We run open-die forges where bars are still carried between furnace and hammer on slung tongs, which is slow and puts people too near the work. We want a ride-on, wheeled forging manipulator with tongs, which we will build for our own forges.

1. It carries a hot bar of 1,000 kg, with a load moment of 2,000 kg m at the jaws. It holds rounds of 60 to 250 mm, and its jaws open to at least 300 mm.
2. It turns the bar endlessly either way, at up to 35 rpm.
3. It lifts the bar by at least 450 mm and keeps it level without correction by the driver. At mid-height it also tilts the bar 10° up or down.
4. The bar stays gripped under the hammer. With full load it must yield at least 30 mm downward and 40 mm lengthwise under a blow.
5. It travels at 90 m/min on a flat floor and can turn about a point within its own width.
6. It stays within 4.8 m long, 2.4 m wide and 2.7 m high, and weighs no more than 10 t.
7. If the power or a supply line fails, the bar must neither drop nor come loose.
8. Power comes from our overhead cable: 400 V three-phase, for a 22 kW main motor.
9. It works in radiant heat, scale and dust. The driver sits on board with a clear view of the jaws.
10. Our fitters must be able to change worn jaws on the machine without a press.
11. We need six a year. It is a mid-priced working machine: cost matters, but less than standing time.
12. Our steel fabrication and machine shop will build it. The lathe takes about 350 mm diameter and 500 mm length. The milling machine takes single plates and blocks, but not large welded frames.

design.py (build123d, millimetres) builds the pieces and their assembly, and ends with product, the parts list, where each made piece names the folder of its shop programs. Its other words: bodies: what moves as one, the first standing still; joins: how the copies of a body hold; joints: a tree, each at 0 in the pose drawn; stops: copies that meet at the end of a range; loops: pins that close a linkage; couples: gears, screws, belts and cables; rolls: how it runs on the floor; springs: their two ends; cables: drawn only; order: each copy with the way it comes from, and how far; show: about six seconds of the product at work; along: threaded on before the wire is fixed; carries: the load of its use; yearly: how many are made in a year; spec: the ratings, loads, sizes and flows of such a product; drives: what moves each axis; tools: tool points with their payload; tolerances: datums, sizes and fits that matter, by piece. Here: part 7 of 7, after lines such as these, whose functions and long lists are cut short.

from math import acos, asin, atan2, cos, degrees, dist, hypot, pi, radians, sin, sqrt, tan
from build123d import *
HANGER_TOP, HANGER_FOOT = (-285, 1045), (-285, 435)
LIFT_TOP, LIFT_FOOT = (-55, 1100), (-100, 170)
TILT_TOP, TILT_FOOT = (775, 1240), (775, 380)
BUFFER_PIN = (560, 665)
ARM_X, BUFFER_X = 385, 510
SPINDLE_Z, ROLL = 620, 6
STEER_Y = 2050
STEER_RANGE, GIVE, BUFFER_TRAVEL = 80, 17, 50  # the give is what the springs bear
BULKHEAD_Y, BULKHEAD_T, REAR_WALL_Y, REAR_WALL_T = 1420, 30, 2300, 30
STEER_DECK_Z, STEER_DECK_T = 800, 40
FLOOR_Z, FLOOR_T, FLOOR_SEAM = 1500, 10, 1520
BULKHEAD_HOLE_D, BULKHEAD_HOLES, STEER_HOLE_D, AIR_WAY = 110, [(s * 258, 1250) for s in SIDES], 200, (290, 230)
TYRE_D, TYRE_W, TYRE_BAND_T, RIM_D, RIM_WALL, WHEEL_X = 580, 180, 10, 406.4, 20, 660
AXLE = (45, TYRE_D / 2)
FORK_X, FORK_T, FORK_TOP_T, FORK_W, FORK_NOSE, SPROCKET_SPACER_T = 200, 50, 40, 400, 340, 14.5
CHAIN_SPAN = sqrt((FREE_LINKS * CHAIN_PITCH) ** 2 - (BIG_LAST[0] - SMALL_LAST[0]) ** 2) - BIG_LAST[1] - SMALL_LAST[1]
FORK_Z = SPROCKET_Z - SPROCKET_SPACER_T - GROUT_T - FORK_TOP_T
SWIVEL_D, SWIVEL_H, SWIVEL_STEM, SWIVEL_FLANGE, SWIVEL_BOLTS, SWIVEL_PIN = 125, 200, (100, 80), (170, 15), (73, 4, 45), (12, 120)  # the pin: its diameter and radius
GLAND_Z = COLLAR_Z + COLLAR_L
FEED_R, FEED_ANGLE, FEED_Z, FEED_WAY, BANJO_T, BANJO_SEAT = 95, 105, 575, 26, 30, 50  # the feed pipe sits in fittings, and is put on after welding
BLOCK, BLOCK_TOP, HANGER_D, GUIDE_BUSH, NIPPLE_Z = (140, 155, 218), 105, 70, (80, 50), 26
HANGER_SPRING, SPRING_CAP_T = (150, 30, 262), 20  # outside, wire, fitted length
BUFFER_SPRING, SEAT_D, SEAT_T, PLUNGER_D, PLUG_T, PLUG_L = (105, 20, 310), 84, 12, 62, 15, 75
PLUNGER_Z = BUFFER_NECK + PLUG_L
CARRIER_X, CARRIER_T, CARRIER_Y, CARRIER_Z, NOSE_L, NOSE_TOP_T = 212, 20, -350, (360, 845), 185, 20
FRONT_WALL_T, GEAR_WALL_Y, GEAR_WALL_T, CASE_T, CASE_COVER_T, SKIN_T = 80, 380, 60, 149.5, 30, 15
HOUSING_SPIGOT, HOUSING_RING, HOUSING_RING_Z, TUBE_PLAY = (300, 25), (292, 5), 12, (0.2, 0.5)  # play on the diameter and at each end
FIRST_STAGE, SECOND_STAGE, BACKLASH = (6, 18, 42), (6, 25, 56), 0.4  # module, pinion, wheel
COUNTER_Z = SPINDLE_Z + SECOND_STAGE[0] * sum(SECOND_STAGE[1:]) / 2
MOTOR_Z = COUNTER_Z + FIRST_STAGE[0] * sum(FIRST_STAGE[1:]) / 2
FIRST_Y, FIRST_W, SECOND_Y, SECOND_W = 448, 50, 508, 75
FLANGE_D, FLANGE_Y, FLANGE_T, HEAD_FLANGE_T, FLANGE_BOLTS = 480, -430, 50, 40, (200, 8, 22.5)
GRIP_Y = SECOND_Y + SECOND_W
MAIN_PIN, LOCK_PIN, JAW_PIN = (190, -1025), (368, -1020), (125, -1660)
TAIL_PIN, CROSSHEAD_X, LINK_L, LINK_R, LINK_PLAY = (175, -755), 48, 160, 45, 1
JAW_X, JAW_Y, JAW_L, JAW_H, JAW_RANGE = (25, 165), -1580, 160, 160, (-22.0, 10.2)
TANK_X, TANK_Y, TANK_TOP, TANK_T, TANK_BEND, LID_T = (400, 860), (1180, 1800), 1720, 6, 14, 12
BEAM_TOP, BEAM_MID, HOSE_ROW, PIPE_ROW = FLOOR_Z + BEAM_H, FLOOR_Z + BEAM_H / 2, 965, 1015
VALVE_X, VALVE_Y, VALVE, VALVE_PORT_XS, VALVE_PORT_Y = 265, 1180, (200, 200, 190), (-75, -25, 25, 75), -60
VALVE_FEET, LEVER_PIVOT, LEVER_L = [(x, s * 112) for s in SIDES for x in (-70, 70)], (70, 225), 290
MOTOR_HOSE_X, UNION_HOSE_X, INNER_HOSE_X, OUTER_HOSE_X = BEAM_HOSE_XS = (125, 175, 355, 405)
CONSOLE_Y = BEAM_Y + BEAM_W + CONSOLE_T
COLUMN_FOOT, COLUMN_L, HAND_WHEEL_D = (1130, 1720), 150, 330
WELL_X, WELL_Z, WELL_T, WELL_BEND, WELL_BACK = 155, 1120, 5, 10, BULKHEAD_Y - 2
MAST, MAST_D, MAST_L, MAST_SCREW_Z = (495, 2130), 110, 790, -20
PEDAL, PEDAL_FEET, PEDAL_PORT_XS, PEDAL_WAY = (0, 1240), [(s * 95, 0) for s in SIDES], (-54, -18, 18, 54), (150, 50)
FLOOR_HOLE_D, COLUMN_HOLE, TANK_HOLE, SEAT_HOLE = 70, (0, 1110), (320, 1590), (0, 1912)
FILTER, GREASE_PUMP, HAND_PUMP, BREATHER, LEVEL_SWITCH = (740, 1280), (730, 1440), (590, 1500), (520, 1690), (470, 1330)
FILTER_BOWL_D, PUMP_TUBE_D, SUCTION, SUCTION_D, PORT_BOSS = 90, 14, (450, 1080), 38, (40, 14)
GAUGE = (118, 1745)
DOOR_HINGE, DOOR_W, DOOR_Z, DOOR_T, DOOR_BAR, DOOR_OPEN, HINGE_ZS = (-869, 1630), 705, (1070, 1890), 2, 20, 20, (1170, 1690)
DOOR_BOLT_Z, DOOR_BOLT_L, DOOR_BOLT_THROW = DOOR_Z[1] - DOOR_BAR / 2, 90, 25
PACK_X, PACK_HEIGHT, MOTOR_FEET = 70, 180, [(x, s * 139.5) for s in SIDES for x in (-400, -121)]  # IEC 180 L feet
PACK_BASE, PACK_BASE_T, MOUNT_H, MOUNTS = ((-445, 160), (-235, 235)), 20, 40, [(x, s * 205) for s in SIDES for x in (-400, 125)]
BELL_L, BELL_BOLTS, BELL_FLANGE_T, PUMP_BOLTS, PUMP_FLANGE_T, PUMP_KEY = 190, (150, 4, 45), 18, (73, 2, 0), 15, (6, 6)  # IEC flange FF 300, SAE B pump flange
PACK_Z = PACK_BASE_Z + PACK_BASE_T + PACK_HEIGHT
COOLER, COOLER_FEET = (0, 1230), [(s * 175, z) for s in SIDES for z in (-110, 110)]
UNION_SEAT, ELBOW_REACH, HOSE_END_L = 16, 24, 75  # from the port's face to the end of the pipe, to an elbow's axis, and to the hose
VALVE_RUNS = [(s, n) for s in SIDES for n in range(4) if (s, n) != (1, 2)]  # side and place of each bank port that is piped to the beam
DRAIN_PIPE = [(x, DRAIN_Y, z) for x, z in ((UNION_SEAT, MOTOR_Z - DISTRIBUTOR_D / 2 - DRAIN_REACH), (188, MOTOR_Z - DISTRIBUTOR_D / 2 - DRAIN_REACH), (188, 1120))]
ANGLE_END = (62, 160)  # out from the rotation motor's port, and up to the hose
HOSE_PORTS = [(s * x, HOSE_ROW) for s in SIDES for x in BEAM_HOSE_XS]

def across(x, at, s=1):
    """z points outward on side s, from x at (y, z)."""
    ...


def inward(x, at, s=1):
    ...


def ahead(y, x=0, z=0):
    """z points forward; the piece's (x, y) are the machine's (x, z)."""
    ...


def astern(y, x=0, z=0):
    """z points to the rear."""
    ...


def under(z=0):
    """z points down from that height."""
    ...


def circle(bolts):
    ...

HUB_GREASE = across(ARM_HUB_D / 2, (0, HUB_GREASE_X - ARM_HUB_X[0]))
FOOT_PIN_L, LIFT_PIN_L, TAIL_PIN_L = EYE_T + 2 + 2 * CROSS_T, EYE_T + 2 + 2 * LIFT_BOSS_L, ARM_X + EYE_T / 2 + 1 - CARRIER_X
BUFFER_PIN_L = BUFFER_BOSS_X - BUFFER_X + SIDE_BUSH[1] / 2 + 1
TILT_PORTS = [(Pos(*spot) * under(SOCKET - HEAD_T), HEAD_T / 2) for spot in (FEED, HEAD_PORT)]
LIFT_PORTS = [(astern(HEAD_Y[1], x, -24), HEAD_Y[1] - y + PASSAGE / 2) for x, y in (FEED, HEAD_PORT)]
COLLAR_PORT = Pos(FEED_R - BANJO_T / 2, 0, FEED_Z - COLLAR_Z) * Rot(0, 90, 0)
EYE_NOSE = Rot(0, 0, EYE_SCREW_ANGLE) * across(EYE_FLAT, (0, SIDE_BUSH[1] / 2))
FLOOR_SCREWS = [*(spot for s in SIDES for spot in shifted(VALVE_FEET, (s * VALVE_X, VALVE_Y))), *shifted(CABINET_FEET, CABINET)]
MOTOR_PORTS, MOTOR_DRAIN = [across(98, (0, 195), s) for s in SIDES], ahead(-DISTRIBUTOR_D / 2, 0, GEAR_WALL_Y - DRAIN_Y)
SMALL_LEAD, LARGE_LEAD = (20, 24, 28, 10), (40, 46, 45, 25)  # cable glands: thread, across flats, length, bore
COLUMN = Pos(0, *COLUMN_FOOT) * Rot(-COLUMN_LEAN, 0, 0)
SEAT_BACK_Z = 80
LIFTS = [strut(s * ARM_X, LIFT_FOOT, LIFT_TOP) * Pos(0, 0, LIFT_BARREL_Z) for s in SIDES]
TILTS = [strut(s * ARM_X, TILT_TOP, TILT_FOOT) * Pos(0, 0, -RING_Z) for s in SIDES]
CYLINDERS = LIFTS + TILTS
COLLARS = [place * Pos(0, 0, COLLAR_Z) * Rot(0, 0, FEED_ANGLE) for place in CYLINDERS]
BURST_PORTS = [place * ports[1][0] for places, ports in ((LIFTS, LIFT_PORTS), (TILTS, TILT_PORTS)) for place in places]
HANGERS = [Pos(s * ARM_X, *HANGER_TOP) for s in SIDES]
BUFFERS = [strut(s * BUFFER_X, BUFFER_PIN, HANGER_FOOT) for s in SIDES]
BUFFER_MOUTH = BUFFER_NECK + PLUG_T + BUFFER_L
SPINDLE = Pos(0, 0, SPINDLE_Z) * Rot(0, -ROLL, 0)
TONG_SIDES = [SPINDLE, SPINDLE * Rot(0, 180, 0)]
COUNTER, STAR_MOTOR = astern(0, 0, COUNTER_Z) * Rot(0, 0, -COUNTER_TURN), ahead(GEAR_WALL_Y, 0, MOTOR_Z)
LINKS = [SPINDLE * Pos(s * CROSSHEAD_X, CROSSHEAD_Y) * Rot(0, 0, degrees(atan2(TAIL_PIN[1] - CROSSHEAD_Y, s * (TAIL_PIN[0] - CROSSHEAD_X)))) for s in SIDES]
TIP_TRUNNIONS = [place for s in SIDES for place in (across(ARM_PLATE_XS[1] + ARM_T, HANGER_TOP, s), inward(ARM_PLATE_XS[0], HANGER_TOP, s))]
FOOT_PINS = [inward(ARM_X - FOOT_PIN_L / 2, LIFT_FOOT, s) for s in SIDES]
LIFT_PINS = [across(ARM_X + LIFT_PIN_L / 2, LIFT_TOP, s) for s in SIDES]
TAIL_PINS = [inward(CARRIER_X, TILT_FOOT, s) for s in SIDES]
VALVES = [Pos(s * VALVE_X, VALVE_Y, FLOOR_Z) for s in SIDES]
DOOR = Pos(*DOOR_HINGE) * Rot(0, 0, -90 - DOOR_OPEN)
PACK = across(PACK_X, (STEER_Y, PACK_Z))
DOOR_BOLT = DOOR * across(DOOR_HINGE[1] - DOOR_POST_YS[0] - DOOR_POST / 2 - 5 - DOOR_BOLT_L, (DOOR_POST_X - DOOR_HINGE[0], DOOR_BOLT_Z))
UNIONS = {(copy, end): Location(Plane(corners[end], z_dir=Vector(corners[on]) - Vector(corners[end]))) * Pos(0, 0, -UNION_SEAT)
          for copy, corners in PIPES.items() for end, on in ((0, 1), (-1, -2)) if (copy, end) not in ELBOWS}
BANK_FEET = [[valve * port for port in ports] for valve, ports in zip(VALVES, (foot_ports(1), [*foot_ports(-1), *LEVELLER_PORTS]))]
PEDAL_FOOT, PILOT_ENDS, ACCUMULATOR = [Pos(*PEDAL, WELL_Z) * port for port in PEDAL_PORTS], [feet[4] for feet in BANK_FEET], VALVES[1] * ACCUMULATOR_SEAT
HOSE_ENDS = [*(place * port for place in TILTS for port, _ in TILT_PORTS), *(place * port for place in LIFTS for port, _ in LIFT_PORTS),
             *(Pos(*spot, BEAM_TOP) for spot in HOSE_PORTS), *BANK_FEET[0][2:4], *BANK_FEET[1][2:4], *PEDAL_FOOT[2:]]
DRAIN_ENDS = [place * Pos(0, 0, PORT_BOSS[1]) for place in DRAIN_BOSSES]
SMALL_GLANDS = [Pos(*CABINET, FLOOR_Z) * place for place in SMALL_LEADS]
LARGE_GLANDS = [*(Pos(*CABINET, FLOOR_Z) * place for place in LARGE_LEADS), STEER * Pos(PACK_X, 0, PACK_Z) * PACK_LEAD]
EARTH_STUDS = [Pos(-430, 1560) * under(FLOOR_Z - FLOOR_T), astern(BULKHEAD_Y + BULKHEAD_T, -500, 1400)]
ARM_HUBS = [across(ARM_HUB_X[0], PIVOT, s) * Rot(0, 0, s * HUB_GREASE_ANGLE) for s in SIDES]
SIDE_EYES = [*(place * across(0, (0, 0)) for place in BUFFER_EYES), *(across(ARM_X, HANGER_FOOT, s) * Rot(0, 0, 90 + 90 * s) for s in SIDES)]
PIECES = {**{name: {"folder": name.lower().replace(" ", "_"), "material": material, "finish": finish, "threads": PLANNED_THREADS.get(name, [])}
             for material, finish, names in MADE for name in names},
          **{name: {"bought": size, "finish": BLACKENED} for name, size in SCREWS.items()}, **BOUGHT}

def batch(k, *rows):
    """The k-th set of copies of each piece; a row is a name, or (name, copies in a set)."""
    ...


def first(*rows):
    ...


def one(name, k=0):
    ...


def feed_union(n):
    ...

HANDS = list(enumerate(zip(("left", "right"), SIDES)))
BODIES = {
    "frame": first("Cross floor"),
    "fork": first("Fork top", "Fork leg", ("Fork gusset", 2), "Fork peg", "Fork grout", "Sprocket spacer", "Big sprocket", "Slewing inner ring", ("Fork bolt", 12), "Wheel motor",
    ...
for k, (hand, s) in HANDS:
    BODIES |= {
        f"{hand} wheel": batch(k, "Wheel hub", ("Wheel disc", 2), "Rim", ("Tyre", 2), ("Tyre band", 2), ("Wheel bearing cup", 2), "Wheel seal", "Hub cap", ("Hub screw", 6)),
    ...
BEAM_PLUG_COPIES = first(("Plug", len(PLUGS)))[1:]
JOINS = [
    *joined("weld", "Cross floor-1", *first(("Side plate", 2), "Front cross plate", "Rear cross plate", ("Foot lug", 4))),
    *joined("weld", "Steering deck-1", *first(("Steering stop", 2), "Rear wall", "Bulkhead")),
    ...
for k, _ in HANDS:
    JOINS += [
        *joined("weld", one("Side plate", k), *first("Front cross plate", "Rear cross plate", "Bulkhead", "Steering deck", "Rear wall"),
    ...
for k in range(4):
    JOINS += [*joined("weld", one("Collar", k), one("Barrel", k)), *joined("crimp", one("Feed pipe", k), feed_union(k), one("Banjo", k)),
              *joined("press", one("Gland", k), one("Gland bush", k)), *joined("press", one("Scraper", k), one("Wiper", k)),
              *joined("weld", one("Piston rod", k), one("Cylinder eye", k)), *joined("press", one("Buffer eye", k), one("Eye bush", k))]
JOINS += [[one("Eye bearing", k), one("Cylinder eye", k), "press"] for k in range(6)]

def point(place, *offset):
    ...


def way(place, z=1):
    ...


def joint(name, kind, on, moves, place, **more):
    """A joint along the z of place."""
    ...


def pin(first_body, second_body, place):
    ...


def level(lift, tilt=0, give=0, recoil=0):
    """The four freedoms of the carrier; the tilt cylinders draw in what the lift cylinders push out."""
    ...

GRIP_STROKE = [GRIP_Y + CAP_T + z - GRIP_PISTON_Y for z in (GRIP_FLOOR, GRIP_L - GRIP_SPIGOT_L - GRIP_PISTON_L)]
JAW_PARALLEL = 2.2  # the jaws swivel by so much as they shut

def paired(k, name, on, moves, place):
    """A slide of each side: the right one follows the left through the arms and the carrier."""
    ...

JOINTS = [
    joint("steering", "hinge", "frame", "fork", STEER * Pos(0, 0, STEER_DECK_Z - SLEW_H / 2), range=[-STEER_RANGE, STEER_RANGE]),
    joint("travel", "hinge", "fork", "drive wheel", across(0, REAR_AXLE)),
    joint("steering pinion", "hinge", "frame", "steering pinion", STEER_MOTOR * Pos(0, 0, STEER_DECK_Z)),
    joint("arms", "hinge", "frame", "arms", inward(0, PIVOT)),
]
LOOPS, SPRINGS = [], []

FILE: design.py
for k, (hand, s) in HANDS:
    JOINTS += [
        joint(f"{hand} wheel", "hinge", "frame", f"{hand} wheel", across(s * (WHEEL_X + TYRE_W), AXLE)),
        joint(f"{hand} lift foot", "hinge", "frame", f"{hand} lift barrel", across(s * ARM_X, LIFT_FOOT)),
        paired(k, "lift", f"{hand} lift barrel", f"{hand} lift rod", LIFTS[k] * Pos(0, 0, GLAND_Z)),
        joint(f"{hand} tilt trunnion", "hinge", "arms", f"{hand} tilt barrel", across(s * ARM_X, TILT_TOP)),
        paired(k, "tilt", f"{hand} tilt barrel", f"{hand} tilt rod", TILTS[k] * Pos(0, 0, GLAND_Z)),
        joint(f"{hand} swing", "hinge", "arms", f"{hand} block", across(s * ARM_X, HANGER_TOP)),
        paired(k, "give", f"{hand} block", f"{hand} hanger", HANGERS[k] * under()),
        joint(f"{hand} buffer pin", "hinge", "frame", f"{hand} buffer tube", across(s * BUFFER_X, BUFFER_PIN)),
        paired(k, "recoil", f"{hand} buffer tube", f"{hand} buffer rod", BUFFERS[k] * Pos(0, 0, BUFFER_MOUTH)),
        joint(f"{hand} lever", "ball", "frame", f"{hand} lever", VALVES[k] * Pos(0, *LEVER_PIVOT), range=[-12, 12],
              holds_by=first(f"{hand.title()} valve bank", f"{hand.title()} valve lever")),
    ]
    LOOPS += [pin(f"{hand} lift rod", "arms", across(s * ARM_X, LIFT_TOP)), pin(f"{hand} tilt rod", "carrier", across(s * ARM_X, TILT_FOOT)),
              pin(f"{hand} buffer rod", "carrier", across(s * BUFFER_X, HANGER_FOOT)), pin(f"{hand} link", f"{hand} tong", TONG_SIDES[k] * Pos(*TAIL_PIN))]
    SPRINGS += [{"copy": copy, "from": [fixed, point(place, 0, 0, z)], "to": [moving, point(place, 0, 0, z + length)], **more}
                for copy, fixed, moving, place, z, length, more in (
                    (one("Hanger spring", k), f"{hand} block", f"{hand} hanger", HANGERS[k], BLOCK_TOP, HANGER_SPRING[2], {}),
                    (one("Buffer spring", k), f"{hand} buffer tube", f"{hand} buffer rod", BUFFERS[k], PLUNGER_Z, BUFFER_SPRING[2], {"window": True}))]
LOOPS += [pin("right hanger", "carrier", across(-ARM_X, HANGER_FOOT))]
JOINTS += [
    joint("pitch", "hinge", "left hanger", "carrier", inward(ARM_X, HANGER_FOOT)),
    joint("rotation", "hinge", "carrier", "spindle", astern(CARRIER_Y, 0, SPINDLE_Z)),
    joint("countershaft", "hinge", "carrier", "countershaft", astern(SECOND_Y, 0, COUNTER_Z)),
    joint("motor shaft", "hinge", "carrier", "motor shaft", astern(GEAR_WALL_Y, 0, MOTOR_Z)),
    joint("grip", "slide", "spindle", "draw bar", astern(GRIP_Y, 0, SPINDLE_Z), range=GRIP_STROKE, after={f"{hand} jaw": JAW_PARALLEL for _, (hand, _) in HANDS}),
    *(joint(f"{hand} tong", "hinge", "spindle", f"{hand} tong", TONG_SIDES[k] * Pos(*MAIN_PIN)) for k, (hand, _) in HANDS),
    *(joint(f"{hand} link", "hinge", "draw bar", f"{hand} link", LINKS[k]) for k, (hand, _) in HANDS),
    *(joint(f"{hand} jaw", "hinge", f"{hand} tong", f"{hand} jaw", TONG_SIDES[k] * Pos(*JAW_PIN), range=list(JAW_RANGE), holds_by="load") for k, (hand, _) in HANDS),
    joint("pump", "hinge", "frame", "pump shaft", PACK),
    joint("hand wheel", "hinge", "frame", "hand wheel", COLUMN * Pos(0, 0, COLUMN_L / 2)),
    joint("door", "hinge", "frame", "door", Pos(*DOOR_HINGE, HINGE_ZS[0]), range=[-150, DOOR_OPEN], holds_by="hand", lifts_off=True),
    joint("door bolt", "slide", "door", "door bolt", DOOR_BOLT, range=[0, DOOR_BOLT_THROW], after={"door": DOOR_OPEN}, holds_by=first("Door bolt case", "Door bolt")),
]


# Order of assembly

ABOVE, BELOW, FRONT, REAR, LEFT, RIGHT = (0, 0, 1), (0, 0, -1), (0, -1, 0), (0, 1, 0), (1, 0, 0), (-1, 0, 0)


def put(copies, side=None, travel=2500):
    copies = [copies] if isinstance(copies, str) else copies
    return {"put": copies, "from": list(side), "travel": travel} if side else {"put": copies}


def along(copies, *moves):
    """By several straight moves, listed from its place outward."""
    return {"put": [copies] if isinstance(copies, str) else copies, "path": [list(move) for move in moves]}


def each(copies, side, travel=2500):
    return [put(copy, side, travel) for copy in copies]


def poured(copy):
    return {"put": [copy], "in_place": "poured"}


def group(name, steps, side, travel=2500):
    return [{"group": name, "steps": steps}, put(f"@{name}", side, travel)]


def frame_steps():
    steps = [put("Cross floor-1"), put(first("Front cross plate", "Rear cross plate"), ABOVE), put(first(("Foot lug", 4)), ABOVE), put(first(("Side plate", 2)), ABOVE),
             put("Bulkhead-1", ABOVE), put("Steering deck-1", ABOVE), put(first(("Steering stop", 2)), BELOW), put("Rear wall-1", ABOVE)]
    for k, (_, s) in HANDS:
        steps += [*each(batch(k, "Stub axle", "Buffer boss", ("Boss gusset", 2), "Pedestal"), (s, 0, 0)), *each(batch(k, "Pivot boss", "Pedestal strap", "Station post"), ABOVE),
                  *each([*batch(k, "Leg front", "Leg floor", "Sill", ("Frame post", 2)), *(first("Rung") if s < 0 else []), *batch(k, "Leg cover", "Slope plate", "Side deck", "Outer plate")],
                        (s, 0, 0))]
    tank = [put("Tank bottom-1"), *each(first("Tank wall", "Tank shell"), ABOVE), *group("lid", [put("Tank lid-1"), put("Dip pipe-1", BELOW)], ABOVE), put("Manhole ring-1", LEFT),
            put(first(("Port boss", 2)), FRONT), put(batch(1, ("Port boss", 2)), RIGHT), put("Suction valve-1", REAR)]
    return [*steps, *group("tank", tank, ABOVE), put(first("Latch post", "Hinge post", "Bay post", "Step"), ABOVE), put(first("Post tie", "Top rail"), FRONT, 150),
            put(first(("Hinge pin half", 2), "Door stop", "Grab rail"), RIGHT), put("Earth stud-2", REAR, 100), put(first(("Bulkhead grommet", 2)), FRONT), put("Swivel pin-1", ABOVE)]


def wheel_steps(k, hand, s):
    out, inside = (s, 0, 0), (-s, 0, 0)
    wheel = [put(one("Wheel hub", k)), put(one("Wheel disc", 2 * k), inside), put(one("Wheel disc", 2 * k + 1), out), put(one("Rim", k), out),
             put(batch(2 * k, "Tyre", "Tyre band"), inside), put(batch(2 * k + 1, "Tyre", "Tyre band"), out),
             put(batch(2 * k, "Wheel bearing cone", "Wheel bearing cup"), inside), put(one("Wheel seal", k), inside)]
    return [*group(f"{hand} wheel", wheel, out), put(batch(2 * k + 1, "Wheel bearing cone", "Wheel bearing cup"), out),
            *each(batch(k, "Axle shim", "Axle keeper", "Axle bolt", "Hub cap"), out),
            put(batch(k, ("Hub screw", 6)), out)]


def steering_steps():
    wheel = [put("Rim-3"), put("Drive disc-1", LEFT), put(batch(4, "Tyre", "Tyre band"), LEFT), put(batch(5, "Tyre", "Tyre band"), RIGHT),
             put(first("Wheel motor", "Wheel drum"), LEFT), put(first(("Drum bolt", 8)), RIGHT)]
    fork = [put("Fork top-1"), put("Fork leg-1", BELOW), put(first(("Fork gusset", 2)), BELOW), *each(first("Fork peg", "Sprocket spacer", "Big sprocket"), ABOVE),
            put(first("Slewing inner ring", "Slewing outer ring"), ABOVE), put(first(("Fork bolt", 12)), BELOW), poured("Fork grout-1"),
            *group("drive wheel", wheel, RIGHT), put(first(("Wheel motor bolt", 8)), LEFT)]
    return [*group("fork", fork, REAR), put(first(("Slewing bolt", 12)), ABOVE), poured("Deck grout-1"),
            put(first("Swivel rotor", "Swivel housing"), ABOVE), put(first(("Swivel screw", 4)), ABOVE),
            put("Motor plate-1", BELOW, 30), *(put(first((name, 4)), BELOW, 45) for name in ("Motor plate washer", "Motor plate bolt")),
            put(first("Steering motor", "Steering motor shaft"), ABOVE), put(first(("Steering motor screw", 4)), ABOVE),
            *group("small sprocket", [put("Sprocket hub-1"), put("Small sprocket-1", BELOW)], BELOW), *each(first("Sprocket washer", "Sprocket bolt"), BELOW),
            {"put": ["Chain-1"], "in_place": "wound"}]


def cylinder_steps(n, end, piston, hose_ends, more):
    """Cylinder n with its end block and piston; more is welded on before the collar. The feed pipe follows when all welds are closed and the bore is honed."""
    out, back, radial = way(CYLINDERS[n]), way(CYLINDERS[n], -1), way(COLLARS[n] * COLLAR_PORT)
    gland = [put(one("Gland", n)), put(batch(n, "Gland ring", "Gland bush"), back), put(one("Rod seal", n), out)]
    ram = [put(one("Piston rod", n)), put(one("Cylinder eye", n), out), put(one("Eye bearing", n), LEFT),
           *group(f"scraper {n + 1}", [put(one("Scraper", n)), put(one("Wiper", n), out)], back), *group(f"gland {n + 1}", gland, back),
           *group(f"piston {n + 1}", [put(piston), put(one("Rod ring", n), out), put(one("Piston seal", n), back)], back), put(one("Piston screw", n), back)]
    return [put(end), put(one("Barrel", n), out), *more, put(one("Collar", n), out), dipped(feed_union(n), out, 20, radial), *each(batch(n, "Feed pipe", "Banjo"), out),
            put(one("Banjo screw", n), radial), *group(f"ram {n + 1}", ram, out), put(batch(n, ("Gland screw", 6)), out),
            put(one("Burst valve", n), way(BURST_PORTS[n])), put(hose_ends, way(BURST_PORTS[n]))]


def dipped(copies, side, travel, then=ABOVE):
    """Into a narrow place: down from above, then the last stretch from that side."""
    return along(copies, Vector(side) * travel, Vector(then) * 2500)


def kept(pin_copy, keeper, n, place, length, then=ABOVE):
    """A pin that comes along the z of place, with its keeper and bolt from the other side."""
    return [dipped(pin_copy, way(place), length + 25, then), *(dipped(copy, way(place, -1), 50, then) for copy in batch(n, keeper, f"{keeper} bolt"))]


def lift_steps(k, hand):
    foot = [put(one("Cylinder eye", 4 + k), way(LIFTS[k], -1)), put(one("Eye bearing", 4 + k), LEFT)]
    return [*group(f"{hand} lift cylinder", cylinder_steps(k, one("Lift base", k), one("Lift piston", k), batch(2 + k, ("Hose end", 2)), foot), ABOVE),
            *kept(one("Foot pin", k), "Small keeper", k, FOOT_PINS[k], FOOT_PIN_L)]


def tong_steps():
    """The crosshead goes in from the side, and each tong follows with its links; the crosshead's pins go in last, through the lower cheek."""
    up, down = way(SPINDLE), way(SPINDLE, -1)
    sideways = [way(side * across(0, (0, 0))) for side in TONG_SIDES]

    def link_pin(n):
        return [put(one("Link pin", n)), put(one("Pin nipple", 2 + n), down)]

    steps = [put("Tong head-1"), put("Head flange-1", REAR), {"group": "crosshead", "steps": [put("Crosshead-1"), put(first(("Link bush", 2)), up)]},
             dipped("@crosshead", FRONT, 190, sideways[0]), *group("guide", [put("Guide sleeve-1"), put("Ram bush-1", FRONT)], REAR)]
    for k, (hand, _) in HANDS:
        tong = [put(one("Tong arm", k)), *group(f"{hand} lever", [put(one("Tong lever", k)), put(one("Link bush", 2 + k), up)], REAR),
                put(batch(k, "Pivot sleeve", "Lock pin"), up), *each(batch(6 + k, "Small keeper", "Small keeper bolt"), down),
                *group(f"{hand} lower link", [*link_pin(2 * k + 1), put(one("Toggle link", k), up)], down), put(one("Blind link", k), up),
                put(batch(2 * k + 1, ("Link screw", 2)), down)]
        steps += group(f"{hand} tong", tong, sideways[k])
    steps += [put(batch(0, ("Cheek boss", 2)), up), put(batch(1, ("Cheek boss", 2)), down)]
    for k, (hand, _) in HANDS:
        steps += [*group(f"{hand} main pin", [put(one("Main pin", k)), put(one("Main pin dowel", k), FRONT), put(one("Pin nipple", k), up)], up),
                  *each(batch(4 + k, "Large keeper", "Large keeper bolt"), down), *group(f"{hand} crosshead pin", link_pin(2 * k), down),
                  put(batch(2 * k, ("Link screw", 2)), down),
                  put(one("Jaw", k), FRONT), put(one("Jaw pin", k), up), *each(batch(8 + k, "Small keeper", "Small keeper bolt"), down)]
    return steps


def buffer_steps(k, hand):
    """Screwing the plunger into the rod preloads the spring between its head and the seat."""
    out, back = way(BUFFERS[k]), way(BUFFERS[k], -1)

    def eye(n, side):
        return [put(one("Buffer eye", n), side), put(one("Eye bush", n), LEFT), put(one("Flush nipple", 8 + n), side), put(batch(n, ("Eye screw", 2)), way(SIDE_EYES[n] * EYE_NOSE))]

    cap = [put(one("Buffer cap", k)), *each(batch(k, "Buffer bush", "Buffer wiper"), out)]
    rod = [put(one("Buffer rod", k)), *eye(2 * k + 1, out), *group(f"{hand} buffer cap", cap, back),
           *each(batch(k, "Spring seat", "Buffer spring", "Buffer plunger"), back)]
    return [put(one("Buffer plug", k)), put(one("Buffer tube", k), out), *eye(2 * k, back), *group(f"{hand} buffer rod", rod, out)]


def carrier_steps():
    radial = Vector(way(SPINDLE * across(0, (0, 0))))
    spindle = [put("Spindle-1"), put(first("Spindle bearing inner", "Spindle bearing outer"), FRONT), put("Seal ring-1", FRONT), put("Bearing spacer-1", REAR)]
    counter = [put("Countershaft-1"), put(first(("Counter key", 2)), way(COUNTER * across(0, (0, 0)))), put("Counter wheel-1", FRONT), put("Counter pinion-1", REAR),
               put(first("Counter bearing inner", "Counter bearing outer"), FRONT), put(batch(1, "Counter bearing inner", "Counter bearing outer"), REAR)]
    band = [put("Case band-1"), put(first(("Case dowel", 2)), FRONT), put(batch(1, ("Case dowel", 2)), REAR), put("Drain plug-1", BELOW)]
    grip = [put("Grip cylinder-1"), *each(first("Bar bush", "Bar seal"), FRONT), put(batch(1, ("Oil way ring", 3)), radial), put("Grip check valve-1", radial),
            put(first(("Check valve screw", 4)), radial)]
    head = [put("Grip head-1"), put("Plug-1", radial), put(first("Grip head ring", "Oil way ring"), FRONT), put(first(("Oil way ring", 3))[1:], REAR)]
    wall = [put("Gear wall-1"), *each(["Rear housing-1", "Housing ring-2"], FRONT)]
    steps = [put("Front wall-1"), put(first(("Carrier skin", 2)), REAR)]
    for k, (_, s) in HANDS:
        steps += each(batch(k, "Carrier side", "Carrier trunnion", "Tail boss"), (s, 0, 0))
    steps += [put(first("Nose top", "Tail tie"), ABOVE), put("Filler plug-1", ABOVE), *group("front housing", [put("Front housing-1"), put("Housing ring-1", REAR)], FRONT),
              put("Housing tube-1", REAR), {"group": "gear wall", "steps": wall}, dipped("@gear wall", REAR, HOUSING_SPIGOT[1] + 5),
              *(put(batch(k, ("Wall bolt", 4), ("Wall dowel", 2)), (s, 0, 0)) for k, (_, s) in HANDS),
              *group("spindle", spindle, FRONT), *each(first("Front cover", "Front seal"), FRONT), put(first(("Front cover screw", 8)), FRONT),
              put(batch(1, "Spindle bearing inner", "Spindle bearing outer"), REAR), put("Gear spacer-1", REAR), along("Gear key-1", radial * 15, (0, 800, 0)),
              *group("countershaft", counter, REAR),
              along(first("Rotation motor", "Rotation motor shaft"), (0, -130, 0), (0, 0, 800)), *(dipped(bolt, FRONT, 300) for bolt in first(("Rotation motor bolt", 5))),
              along("Drain elbow-1", (0, 0, -25), (0, -200, 0), (0, 0, 800)), along("Drain pipe-1", (15, 0, 0), (0, -200, 0), (0, 0, 800)),
              *(along(one("Angle hose end", k), (s * 13, 0, 0), (0, 0, 800)) for k, (_, s) in HANDS), put(first("Motor pinion", "Spindle gear"), REAR),
              put("Spindle flange-1", FRONT), put(first(("Spindle screw", 10)), FRONT), *group("tongs", tong_steps(), FRONT),
              *(dipped(bolt, FRONT, 85, way(SPINDLE * ahead(0) * spot * across(0, (0, 0)))) for bolt, spot in zip(first(("Flange bolt", 8)), circle(FLANGE_BOLTS))),
              *each(first("Draw stud", "Draw bar", "Spindle cap"), REAR), put(batch(1, ("Spindle screw", 10)), REAR),
              *group("case band", band, REAR), put("Case cover-1", REAR),
              put(first(("Case screw", 12), "Rear seal", "Sight glass", "Case breather"), REAR), *group("grip cylinder", grip, REAR),
              *group("grip piston", [put("Grip piston-1"), put("Grip piston seal-1", REAR)], REAR), *group("grip head", head, REAR), put(first(("Grip head screw", 12)), REAR),
              put(first("Union rotor", "Union housing"), REAR), put(first(("Union screw", 4)), REAR), put("Union stay-1", REAR), put(first(("Stay bolt", 2)), BELOW)]
    for k, (hand, s) in HANDS:
        hanger = [put(one("Hanger eye", k)), *each(batch(k, "Hanger rod", "Rebound sleeve"), ABOVE), put(one("Eye bush", 4 + k), LEFT), put(one("Hanger stud", k), ABOVE),
                  put(one("Flush nipple", 12 + k), BELOW)]
        steps += [*group(f"{hand} hanger", hanger, (s, 0, 0)), put(one("Eye spacer", k), (s, 0, 0)), *group(f"{hand} buffer", buffer_steps(k, hand), (s, 0, 0)),
                  *each(batch(k, "Large keeper", "Large keeper bolt"), (s, 0, 0))]
    return steps


def arm_steps():
    steps = [put("Cross tube-1")]
    for k, (_, s) in HANDS:
        out, inside = (s, 0, 0), (-s, 0, 0)
        steps += [*each(batch(k, "Arm hub"), out), put(one("Arm plate", 2 * k), out), put(one("Arm web", k), out),
                  put(batch(2 * k + 1, "Tip boss", "Tilt boss", "Lift boss"), inside, 150),
                  put(one("Arm plate", 2 * k + 1), out), put(batch(2 * k, "Tip boss", "Tilt boss", "Lift boss"), out)]
    return [*steps, *(put(one("Pivot bush", k), (s, 0, 0)) for k, (_, s) in HANDS), put(first(("Grease line union", 2)), way(ARM_HUBS[0] * HUB_GREASE))]


def hanging_steps(k, hand, s):
    out = (s, 0, 0)
    ring = [put(one("Trunnion ring", k), BELOW), put(one("Trunnion bush", 4 + 2 * k), LEFT), put(one("Trunnion bush", 5 + 2 * k), RIGHT)]
    block = [put(one("Hanger block", k)), put(one("Guide bush", 2 * k), ABOVE), put(one("Guide bush", 2 * k + 1), BELOW), put(one("Trunnion bush", 2 * k), LEFT),
             put(one("Trunnion bush", 2 * k + 1), RIGHT), put(one("Grease nipple", k), FRONT)]
    steps = [put(one("Pivot pin", k), out), put(batch(k, ("Pivot screw", 4)), out), *kept(one("Lift pin", k), "Small keeper", 2 + k, LIFT_PINS[k], LIFT_PIN_L),
             *group(f"{hand} tilt cylinder", cylinder_steps(2 + k, one("Tilt head", k), one("Tilt piston", k), batch(k, ("Hose end", 2)), ring), ABOVE),
             *kept(one("Tail pin", k), "Small keeper", 4 + k, TAIL_PINS[k], TAIL_PIN_L, BELOW), *group(f"{hand} block", block, ABOVE)]
    for n in (2 * k, 2 * k + 1):
        side = way(TIP_TRUNNIONS[n])
        steps += [put(batch(n, "Tip trunnion", "Tilt trunnion"), side, 80), put(batch(n, ("Tip screw", 4), ("Tilt screw", 4)), side, 50),
                  put([one("Flush nipple", n), one("Flush nipple", 4 + n)], side, 20)]
    return [*steps, put(one("Hanger spring", k), ABOVE), *group(f"{hand} cap", [put(one("Spring cap", k)), put(one("Stop sleeve", k), BELOW)], ABOVE),
            *each(batch(k, "Hanger nut", "Hanger lock nut"), ABOVE)]

def tank_steps():
    return [*each(first("Manhole gasket", "Manhole cover"), LEFT), put(first(("Manhole bolt", 10)), LEFT),
            put(first("Return filter", "Hand pump", "Breather", "Level switch"), ABOVE),
            put(first("Grease pump", "Grease can"), ABOVE), put(first(("Lid screw", 6)), ABOVE), put("Cooler-1", ABOVE), put(first(("Cooler screw", 4)), REAR, 50),
            put(first(("Drain hose end", 2)), RIGHT, 20)]


def power_steps():
    """The pack is built on its base at the bench, and a crane lowers it into the open bay before the station goes on."""
    pack = [put("Pack base-1"), put(first("Pump motor", "Pump motor rotor"), ABOVE),
            *(dipped(bolt, ABOVE, 40, (0, y / abs(y), 0)) for bolt, (_, y) in zip(first(("Motor foot bolt", 4)), MOTOR_FEET)), *each(first("Coupling", "Bell housing"), LEFT),
            put(first(("Bell bolt", 4)), LEFT), put(first("Pump", "Pump shaft"), LEFT), put(first(("Pump bolt", 2)), LEFT, 40), put("Large cable gland-3", ABOVE)]
    return [put(first(("Motor mount", 4)), ABOVE), *group("power pack", pack, ABOVE), put(first(("Mount bolt", 4)), ABOVE)]


def fittings(*pipes):
    return [one("Pipe union", n) for n, (copy, _) in enumerate(UNIONS) if copy in pipes]


def station_steps():
    bridges, loops = first("Rotation pipe", "Grip pipe", "Series pipe", "Tilt pipe"), first(("Valve pipe", len(VALVE_RUNS)), "Cross pipe", "Pressure pipe", "Return pipe")
    beam = [put("Front beam-1"), put(BEAM_PLUG_COPIES[:-1], REAR), put(BEAM_PLUG_COPIES[-1], LEFT)]
    floor_screws = first(("Floor screw", len(PEDAL_FEET) + len(FLOOR_SCREWS)))
    station = [put("Front floor-1"), *group("beam", beam, ABOVE), *each(first("Rear floor", "Console", ("Screen post", 2), "Mast"), ABOVE),
               put(first(("Screen rail", 2)), REAR), *each(first("Well front", ("Well side", 2), "Well floor"), BELOW),
               put(first("Earth stud", ("Floor grommet", 4)), BELOW), *each(first("Screen mesh", "Screen frame"), ABOVE), put(first(("Screen screw", 12)), FRONT, 60),
               put(first(("Screen nut", 12)), REAR, 20), put("Pressure gauge-1", REAR, 40), dipped("Pedal valve-1", REAR, 40),
               put(floor_screws[:2], ABOVE), put(first("Steering unit", "Hand wheel"), ABOVE),
               put(first(("Column bolt", 4)), FRONT), *(put(first(f"{hand.title()} valve bank", f"{hand.title()} valve lever"), ABOVE) for _, (hand, _) in HANDS),
               put(first("Cabinet", "Mast head"), ABOVE), put("Stop button-1", ABOVE), put("Stop button-2", RIGHT), put("Mast screw-1", REAR),
               put(floor_screws[2:], ABOVE, 40), put("Seat-1", ABOVE), put(first(("Seat bolt", 4)), BELOW, 40),
               put("Levelling valve-1", BELOW), put(first(("Levelling screw", 4)), BELOW), put("Burst valve-5", RIGHT),
               put("Relief valve-1", FRONT), put(first(("Relief screw", 2)), FRONT), put(first(("Pipe elbow", 2)), LEFT), put(["Pipe elbow-3", "Accumulator-1"], RIGHT),
               put(batch(1, ("Hose end", len(HOSE_PORTS))), ABOVE), put(first(("Hose end", len(HOSE_ENDS)))[-6:], BELOW),
               put([*first(("Main hose end", 6), ("Pilot hose end", 2), ("Small cable gland", 5), ("Large cable gland", 2)), *fittings(*bridges)], BELOW),
               *(along(pipe, (0, 0, -22), (0, -70, 0), (0, 0, -2500)) for pipe in bridges[2:]), *each(bridges[:2], BELOW)]
    edge = way(DOOR * across(0, (0, 0)))
    door = [put("Door stile-1"), put(first(("Door rail", 2), "Door brace"), edge), put("Door stile-2", edge), put("Door panel-1", way(DOOR * ahead(0))),
            put(first(("Hinge socket half", 2)), way(DOOR * inward(0, (0, 0)))), put(first("Door bolt case", "Door bolt"), ABOVE), put("Door hook-1", way(DOOR * astern(0)))]
    return [*group("station", station, ABOVE), put(first(("Station bolt", 4)), ABOVE), put(fittings(*loops), ABOVE), put([*fittings("Relief pipe-1"), "Pipe elbow-4"], FRONT, 40),
            *each(loops, ABOVE), put("Relief pipe-1", FRONT, 40), *group("door", door, ABOVE)]


ORDER = [*frame_steps(), *(step for k, (hand, s) in HANDS for step in wheel_steps(k, hand, s)), *steering_steps(),
         *(step for k, (hand, _) in HANDS for step in lift_steps(k, hand)), *group("carrier", carrier_steps(), ABOVE),
         *(step for k, (_, s) in HANDS for step in kept(one("Buffer pin", k), "Large keeper", 2 + k, across(0, BUFFER_PIN, s), BUFFER_PIN_L)), *group("arms", arm_steps(), ABOVE),
         *(step for k, (hand, s) in HANDS for step in hanging_steps(k, hand, s)), *each(first(("Ballast slab", 2)), REAR), put(first(("Ballast bolt", 4)), REAR),
         *tank_steps(), *power_steps(), *station_steps(),
         put("Left bay cover-1", LEFT), put(first(("Bay bolt", 4)), LEFT), put("Right bay cover-1", RIGHT, 100), put(first(("Bay bolt", 10))[4:], RIGHT, 40)]


# Hoses and cables

def hose(d, *stops):
    """A stop is (body, point, direction)."""
    return {"d": d, "finish": "black rubber", "through": [[body, list(Vector(spot)), list(Vector(heading).normalized())] for body, spot, heading in stops]}


def from_end(body, place):
    return (body, point(place, 0, 0, HOSE_END_L), way(place))


def to_end(body, place):
    return (body, point(place, 0, 0, HOSE_END_L), way(place, -1))


def fixed(*stops):
    return [("frame", spot, heading) for spot, heading in stops]


def from_gland(place, size):
    return fixed((point(place), way(place)), (point(place, 0, 0, size[2]), way(place)))


def backward(stops):
    return [(body, spot, -Vector(heading)) for body, spot, heading in stops[::-1]]


def up_floor(hole, dx=0, dy=0):
    return ("frame", (hole[0] + dx, hole[1] + dy, FLOOR_Z - FLOOR_T / 2), ABOVE)


def through_bulkhead(k, dx, dz, heading=REAR):
    return ("frame", (BULKHEAD_HOLES[k][0] + dx, BULKHEAD_Y + BULKHEAD_T / 2, BULKHEAD_HOLES[k][1] + dz), heading)


def under_column(s, dx, z):
    """Along side s of the foot well at the height z, over the pipes in front of it, and up to the steering column."""
    lane, y = s * (WELL_X + 20), COLUMN_HOLE[1] - 8
    return [*fixed(((lane, 1270, z), FRONT), ((lane, y + 65, z), FRONT), ((lane - 65 * s, y, z), (-s, 0, 0)), ((dx + 45 * s, y, z), (-s, 0, 0))), up_floor(COLUMN_HOLE, dx, -8),
            *fixed((point(COLUMN, dx, 0, -45), way(COLUMN)))]


def under_well(x, y, z):
    """From the left bank down beside the foot well, and up again to the right bank."""
    return fixed(((x, y, z + 110), BELOW), ((x - 110, y, z), RIGHT), ((110 - x, y, z), RIGHT), ((-x, y, z + 110), ABOVE))


def to_swivel(x, angle):
    """Under the pack's base to the swivel's housing, at that angle from straight ahead."""
    out, z = Vector(sin(radians(angle)), -cos(radians(angle))), STEER_DECK_Z + STEER_DECK_T + 24
    return fixed(((x, STEER_Y + PACK_BASE[1][0] - 10, z), REAR), (Vector(0, STEER_Y, z) + out * SWIVEL_D / 2, -out))


def on_fork(d, dy):
    """From the swivel's stem through the leg's notch to the wheel motor: it turns with the fork, and never flexes."""
    y, z = STEER_Y + dy, FORK_Z - 24
    return hose(d, ("fork", (sqrt((SWIVEL_STEM[0] / 2) ** 2 - dy**2), y, z), LEFT), ("fork", (FORK_X + FORK_T - 20, y, z), LEFT),
                ("fork", (360, y, AXLE[1] + sqrt(80**2 - dy**2)), BELOW))


# Oil: 79 L/min at 140 bar; the relief valve taps the left bank's inlet at 160.
# Main line, open at rest: tank, suction valve, pump, left bank, right bank, pedal valve, cooler, filter, tank. The small pump's oil joins it through the steering unit.
# Each bank returns its own oil to the tank: the left by the return pipe, the right by the cross pipe.
# Lift spool: lift cylinders' closed ends against the tilt cylinders' heads. The rod sides pass their oil to each other, so the tail follows the nose.
# That oil goes through the levelling valve: freely from lift to tilt, and back only while the lift spool lowers and opens it by the pilot hose.
# Tilt spool: the tilt cylinders' rod sides against their heads. The levelling valve keeps its pressure off the lift cylinders, so that it cannot pull the arms down;
# if the press forces them down against the lift's relief, their rod sides draw from the tank. The series pipe and the tilt pipe join left and right.
# Rotation and grip spools: one hose each on their own side, the other by the rotation pipe and the grip pipe.
# The check valve on the grip cylinder holds the work if a pipe, a hose or the union fails, and only pressure in the opening line frees it.
# The accumulator makes up the grip's pressure through it, and has a burst valve of its own.
# The wheel's brake lifts by the travel pressure, or by the hand pump for towing. Its four lines pass the steering axis in the swivel.
# The cases of rotation motor and wheel motor drain freely to the tank. A burst valve in the loaded end of each lift and tilt cylinder shuts if its hose fails.
# The lift's port relief of 60 bar allows 25 kN at the jaws and at most 66 kN m over the front axle; the rear wheel would lift at 43 and 73.
SUCTION_HOSE_D, MAIN_HOSE_D, HOSE_D, PILOT_HOSE_D, BRAKE_HOSE_D, LINE_D = 50, 25, 20, 13, 10, 6
PUMP_XS, PUMP_FLANK, PUMP_BACK = [PACK_X + BELL_L + x for x in (110, 230)], 58, STEER_Y + 150
BANK_INSIDE = VALVE_X - VALVE[0] / 2
CABLES = [
    hose(SUCTION_HOSE_D, *fixed(((SUCTION[0], TANK_Y[1] + 110, SUCTION[1]), REAR), ((SUCTION[0], STEER_Y - PUMP_FLANK, SUCTION[1]), REAR))),
    hose(MAIN_HOSE_D, *fixed(((PUMP_XS[0], STEER_Y + PUMP_FLANK, PACK_Z), REAR), ((PUMP_XS[0], PUMP_BACK + 15, 1185), ABOVE), ((PUMP_XS[0], STEER_Y + 50, 1295), FRONT)),
         through_bulkhead(0, -16, 24, FRONT), to_end("frame", BANK_FEET[0][1])),
    hose(MAIN_HOSE_D, from_end("frame", BANK_FEET[0][0]), *under_well(205, 1165, 1050), to_end("frame", BANK_FEET[1][0])),
    hose(PILOT_HOSE_D, from_end("frame", PILOT_ENDS[0]), *under_well(VALVE_X, 1205, 1080), to_end("frame", PILOT_ENDS[1])),
    hose(MAIN_HOSE_D, from_end("frame", BANK_FEET[1][1]), *fixed(((-220, PEDAL[1], 1045), BELOW), ((-137, PEDAL[1], 960), LEFT)), to_end("frame", PEDAL_FOOT[0])),
    hose(MAIN_HOSE_D, from_end("frame", PEDAL_FOOT[1]), *fixed(((-110, 1300, 935), (-1, 0.3, 0)), ((-258, 1320, 1110), ABOVE)), through_bulkhead(1, 0, -22),
         *fixed(((COOLER[0] - 160, 1535, 1228), LEFT))),
    hose(MAIN_HOSE_D, *fixed(((COOLER[0] + 160, 1500, 1335), LEFT)), up_floor(TANK_HOLE, 5, -10), *fixed(((345, 1490, 1790), (0.3, -1, 0.5)), ((540, 1270, 1830), (1, -0.2, 0)),
                                                                                                       ((FILTER[0] - 65, FILTER[1], TANK_TOP + 105), LEFT))),
    hose(PILOT_HOSE_D, *fixed(((PUMP_XS[1], STEER_Y + PUMP_FLANK, PACK_Z), REAR), ((PUMP_XS[1], PUMP_BACK, 1180), ABOVE), ((420, STEER_Y + 50, 1285), (-0.3, -1, 0))),
         through_bulkhead(0, 22, 22, FRONT), *fixed(((250, 1360, 1365), (-0.6, -0.4, 1))), *under_column(1, 16, 1448)),
    *(hose(PILOT_HOSE_D, *fixed((point(COLUMN, 45, dy, 0), LEFT), ((BANK_INSIDE, COLUMN_FOOT[0] + 40 + dy, 1660), LEFT))) for dy in (-15, 15)),
    *(hose(PILOT_HOSE_D, *fixed(((-65, STEER_Y - CHAIN_SPAN + dx, 940), RIGHT), ((-265 - dx, 1565 + dx, 1150), ABOVE)), through_bulkhead(1, -dx, 24, FRONT),
           *fixed(((-235 - dx, 1345, 1365), (0.6, -0.4, 1))), *under_column(-1, -8 - 0.6 * dx, 1448 + dx / 2)) for dx in (-14, 14)),
    *(hose(HOSE_D, from_end("frame", port), *fixed(((135, 1285, 955 + dx), (1, 0.4, 0)), ((245 - dx, 1345, 1120), ABOVE)), through_bulkhead(0, -dx, -22),
           *fixed(((205 - dx, 1640, 1050), (-0.5, 0.3, -1))), *to_swivel(76 - dx, 12 - dx)) for port, dx in zip(PEDAL_FOOT[2:], (-14, 14))),
    hose(BRAKE_HOSE_D, *fixed(((HAND_PUMP[0] - 50, HAND_PUMP[1], TANK_TOP + 130), RIGHT), ((365, 1600, 1740), (-0.5, 0.3, -1))), *backward([up_floor(TANK_HOLE, 10, 15)]),
         *fixed(((335, 1650, 1100), (-0.1, 0, -1)), ((215, 1700, 930), (-1, 0.6, -0.7))), *to_swivel(118, 50)),
    hose(PILOT_HOSE_D, from_end("frame", DRAIN_ENDS[1]), *fixed(((200, 1745, 970), (-0.5, 0, -1))), *to_swivel(140, 70)),
    *(on_fork(d, dy) for d, dy in ((HOSE_D, -11), (HOSE_D, 11), (BRAKE_HOSE_D, -29), (PILOT_HOSE_D, 29))),
    hose(PILOT_HOSE_D, ("carrier", DRAIN_PIPE[-1], ABOVE), ("carrier", (196, 300, 1200), REAR), ("carrier", (205, 640, 980), (0, 0.6, -1)),
         *fixed(((225, 1050, 760), REAR), ((292, 1300, 1130), (0, 0.3, 1))), through_bulkhead(0, 36, -2), *fixed(((296, 1510, 1215), (0, 0.5, -1)), ((245, 1520, 1115), (-0.3, 0.4, -1))),
         to_end("frame", DRAIN_ENDS[0])),
    hose(LINE_D, *fixed(((GAUGE[0], CONSOLE_Y + 14, GAUGE[1] - 31), BELOW), ((BANK_INSIDE, 1120, 1540), LEFT))),
]
for k, (hand, s) in HANDS:
    heads = sorted((TILTS[k] * port for port, _ in TILT_PORTS), key=lambda place: abs(place.position.X))
    for head, x in zip(heads, (s * INNER_HOSE_X, s * OUTER_HOSE_X)):
        CABLES += [hose(HOSE_D, from_end("frame", Pos(x, HOSE_ROW, BEAM_TOP)), *fixed(((x, 985, 1860), ABOVE), ((x, 870, 2015), FRONT)), to_end(f"{hand} tilt barrel", head))]
    CABLES += [
        hose(HOSE_D, from_end("frame", Pos(s * MOTOR_HOSE_X, HOSE_ROW, BEAM_TOP)), *fixed(((s * 120, 820, 1870), FRONT)), ("arms", (s * 130, 560, 1685), (0, -0.1, -1)),
             ("carrier", (s * 140, 490, 1290), (0, -1, -0.3)), ("carrier", (s * 150, 290, 1320), (0, -1, -0.1)),
             ("carrier", point(STAR_MOTOR * MOTOR_PORTS[k], ANGLE_END[1], 0, ANGLE_END[0]), BELOW)),
        hose(HOSE_D, from_end("frame", Pos(s * UNION_HOSE_X, HOSE_ROW, BEAM_TOP)), *fixed(((s * 170, 850, 1810), FRONT), ((s * 165, 730, 1600), BELOW)),
             ("carrier", (s * 165, 903, SPINDLE_Z + 130), BELOW), ("carrier", (s * 36, 903, SPINDLE_Z), (-s, 0, 0))),
        hose(LINE_D, *fixed(((GREASE_PUMP[0] - 35, GREASE_PUMP[1] - 5 * s, TANK_TOP + 45), RIGHT), ((635 + 4 * s, 1330, TANK_TOP + 12), FRONT),
                            ((685 + 4 * s, 1150, 1690), (0.2, -0.4, -1)),
                            ((680 + 4 * s, 1110, 1500), (-0.2, -0.3, -1)), *([((560, 1062, 1465), RIGHT), ((200, 1062, 1478), RIGHT), ((-470, 1075, 1478), RIGHT)] if k else [])),
             ("arms", point(ARM_HUBS[k] * HUB_GREASE, 0, 0, 16), way(ARM_HUBS[k] * HUB_GREASE, -1)))]
    for far, outlet in enumerate(BANK_FEET[k][2:4]):
        n, side = (k + far) % 2, -s if far else s
        x, over = side * 545 + 12 * s, [((0, 1320 + 25 * s, 850), (side, 0, -0.1))] if far else []
        CABLES += [hose(HOSE_D, from_end("frame", outlet), *fixed(((*point(outlet)[:2], 1020), BELOW), *over, ((side * 400 + 24 * s, 1230 + 90 * far, 760), (side * 0.6, -0.2, -1)),
                                                                  ((x, 1050, 400), FRONT), ((x, 560, 380), FRONT)),
                        to_end(f"{HANDS[n][1][0]} lift barrel", LIFTS[n] * LIFT_PORTS[1 - k][0]))]

# Supply: 400 V three-phase, 50 A, from an overhead cable through the slip ring on the mast to the cabinet's isolator and fuses (5 x 16 mm2).
# 400 V, 42 A: pump motor on the star-delta contactors and overload relay (7 x 10 mm2). 400 V, 0.4 A: cooler fan on its own breaker (4 x 1.5 mm2).
# 24 V, 5 A from the cabinet's supply: contactor coils, grease pump (2 A, 4 x 1 mm2), and the safety relay with seat switch and level switch (4 x 1 mm2 each)
# and the two stop buttons, which are wired inside the cabinet.
# Earth: a core in each 400 V cable, and 16 mm2 from the cabinet's bar to studs on station and frame.
# A stop button drops the pump; the brake closes and the load-holding valves keep lift, tilt and grip. There are no encoders: the driver works by eye.
EARTH_GLAND, FAN_GLAND, LEVEL_GLAND, GREASE_GLAND, SEAT_GLAND = (from_gland(place, SMALL_LEAD) for place in SMALL_GLANDS)
MOTOR_GLAND, SUPPLY_GLAND, TERMINAL_GLAND = (from_gland(place, LARGE_LEAD) for place in LARGE_GLANDS)
CABLES += [
    hose(25, *SUPPLY_GLAND, *fixed(((-430, 1875, 1355), LEFT), ((360, 1880, 1395), LEFT), ((MAST[0], 2020, 1395), REAR)), up_floor(MAST),
         *fixed(((*MAST, FLOOR_Z + MAST_L - 40), ABOVE))),
    hose(22, *MOTOR_GLAND, *fixed(((-360, 1820, 1340), LEFT)), *backward(TERMINAL_GLAND)),
    hose(10, *FAN_GLAND, *fixed(((-440, 1657, 1390), LEFT), ((-60, 1590, 1300), FRONT))),
    hose(8, *LEVEL_GLAND, *fixed(((-450, 1689, 1425), LEFT), ((220, 1620, 1440), LEFT)), up_floor(TANK_HOLE, -19, -4),
         *fixed(((300, 1480, 1660), (0.2, -1, 0.8)), ((LEVEL_SWITCH[0] - 22, LEVEL_SWITCH[1], TANK_TOP + 45), LEFT))),
    hose(8, *GREASE_GLAND, *fixed(((-450, 1721, 1425), LEFT), ((230, 1650, 1440), LEFT)), up_floor(TANK_HOLE, -10, 16),
         *fixed(((430, 1635, TANK_TOP + 15), LEFT), ((660, 1620, TANK_TOP + 15), LEFT), ((GREASE_PUMP[0], GREASE_PUMP[1] + 35, TANK_TOP + 45), FRONT))),
    hose(8, *SEAT_GLAND, *fixed(((-450, 1753, 1425), LEFT), ((-70, 1900, 1445), LEFT)), up_floor(SEAT_HOLE), *fixed(((*SEAT_HOLE, FLOOR_Z + SEAT_BACK_Z), ABOVE))),
    hose(8, *EARTH_GLAND, *fixed(((-480, 1592, 1410), (1, -0.7, 0)), (point(EARTH_STUDS[0], 0, 0, 22), ABOVE))),
    hose(8, *fixed((point(EARTH_STUDS[0], 7, 0, 15), LEFT), ((-385, 1540, 1430), BELOW), (point(EARTH_STUDS[1], 7, 0, 15), RIGHT)))]

product = {
    "name": "Mobile forging manipulator, 1,000 kg",
    "yearly": 6,
    "pieces": PIECES,
    "bodies": BODIES,
    "joins": JOINS,
    "joints": JOINTS,
    "loops": LOOPS,
    "springs": SPRINGS,
    "stops": [{"joint": "give", "at": GIVE, "between": first("Stop sleeve", "Hanger block")},
              {"joint": "give", "at": 0, "between": first("Rebound sleeve", "Hanger block")},
              {"joint": "recoil", "at": BUFFER_TRAVEL, "between": first("Spring seat", "Buffer cap")},
              {"joint": "recoil", "at": -BUFFER_TRAVEL, "between": first("Buffer plunger", "Buffer plug")},
              {"joint": "door", "at": DOOR_OPEN, "between": ["Door stile-2", "Door stop-1"]}],
    "couples": [{"follows": "steering pinion", "drive": "steering", "between": first("Small sprocket", "Big sprocket"), "belt": "Chain-1"},
                {"follows": "countershaft", "drive": "rotation", "ratio": -SECOND_STAGE[2] / SECOND_STAGE[1], "between": first("Counter pinion", "Spindle gear")},
                {"follows": "motor shaft", "drive": "countershaft", "ratio": -FIRST_STAGE[2] / FIRST_STAGE[1], "between": first("Motor pinion", "Counter wheel")}],
    "tolerances": {"together": [["Case band", "Gear wall"], ["Case band", "Case cover"], ["Gear wall", "Carrier side"]]},
    "rolls": {"along": list(FRONT), "wheels": [["left wheel", "Tyre-1"], ["right wheel", "Tyre-3"], ["travel", "Tyre-5"]], "driven_by": "travel"},
    # Rated at 140 bar, peak at the relief valve's 160, the lift at its own 60; lift and tilt count both their cylinders.
    # After the pins' friction a jaw presses with 146 kN on a 50 mm bar, 88 kN on 200 mm and 78 kN on 250 mm. On scaled hot steel (friction 0.45) the vees hold
    # 20 kN m at the peak on bars of 200 to 230 mm, against the rated 2,000 kg m; at friction 0.3 they hold 13.6 kN m on 250 mm, where a bar of 1,000 kg needs 12.
    "drives": [{"joint": "travel", "by": first("Wheel motor", "Wheel drum"), "rated": 3000, "peak": 3400, "speed": 296, "brake": True},
               {"joint": "steering", "by": first("Steering motor", "Steering motor shaft"), "rated": 3000, "peak": 3400, "speed": 30},
               {"joint": "lift", "by": first("Barrel", "Lift piston"), "rated": 80000, "peak": 90000, "speed": 85, "brake": True},
               {"joint": "tilt", "by": ["Barrel-3", "Tilt piston-1"], "rated": 160000, "peak": 180000, "speed": 85, "brake": True},
               {"joint": "rotation", "by": first("Rotation motor", "Rotation motor shaft"), "rated": 3900, "peak": 4450, "speed": 210, "brake": True},
               {"joint": "grip", "by": first("Grip cylinder", "Grip piston"), "rated": 468000, "peak": 535000, "speed": 28, "brake": True}],
    "tools": [{"on": "Tong head-1", "at": [0, JAW_PIN[1], SPINDLE_Z], "payload_kg": 1000}],
    "carries": [{"on": first(("Jaw", 2)), "newtons": 9810}, {"on": ["Seat-1"], "newtons": 1000}],
    "cables": CABLES,
    "order": ORDER,
    "show": [{"move": {**level(0), "grip": -55, "travel": 90}, "seconds": 1.2}, {"move": {**level(0), "grip": -12}, "seconds": 0.6},
             {"move": {**level(350, 110), "travel": 0, "steering": 35, "hand wheel": -270}, "seconds": 1.4},
             {"move": {**level(230), "rotation": 180, "steering": 0, "hand wheel": 0}, "seconds": 1.4}, {"move": level(230, 0, 15, -25), "seconds": 0.3},
             {"move": level(230), "seconds": 0.3}, {"move": {**level(0), "rotation": 360, "grip": 0}, "seconds": 1.3}],
    "spec": {"grams": 8500000,
             "size": [2100, 4200, None], "volts": 400, "watts": 22000,
             "loads": [{"in": copy, "bar": 160} for copy in first("Barrel", "Grip cylinder")],
             "flows": [{"of": "hydraulic oil", "bar": 160, "in": point(LIFTS[0] * LIFT_PORTS[0][0], 0, 0, -20), "out": point(LIFTS[0], 0, -40, FEED_Z - 50), "bore": 6}]},
}
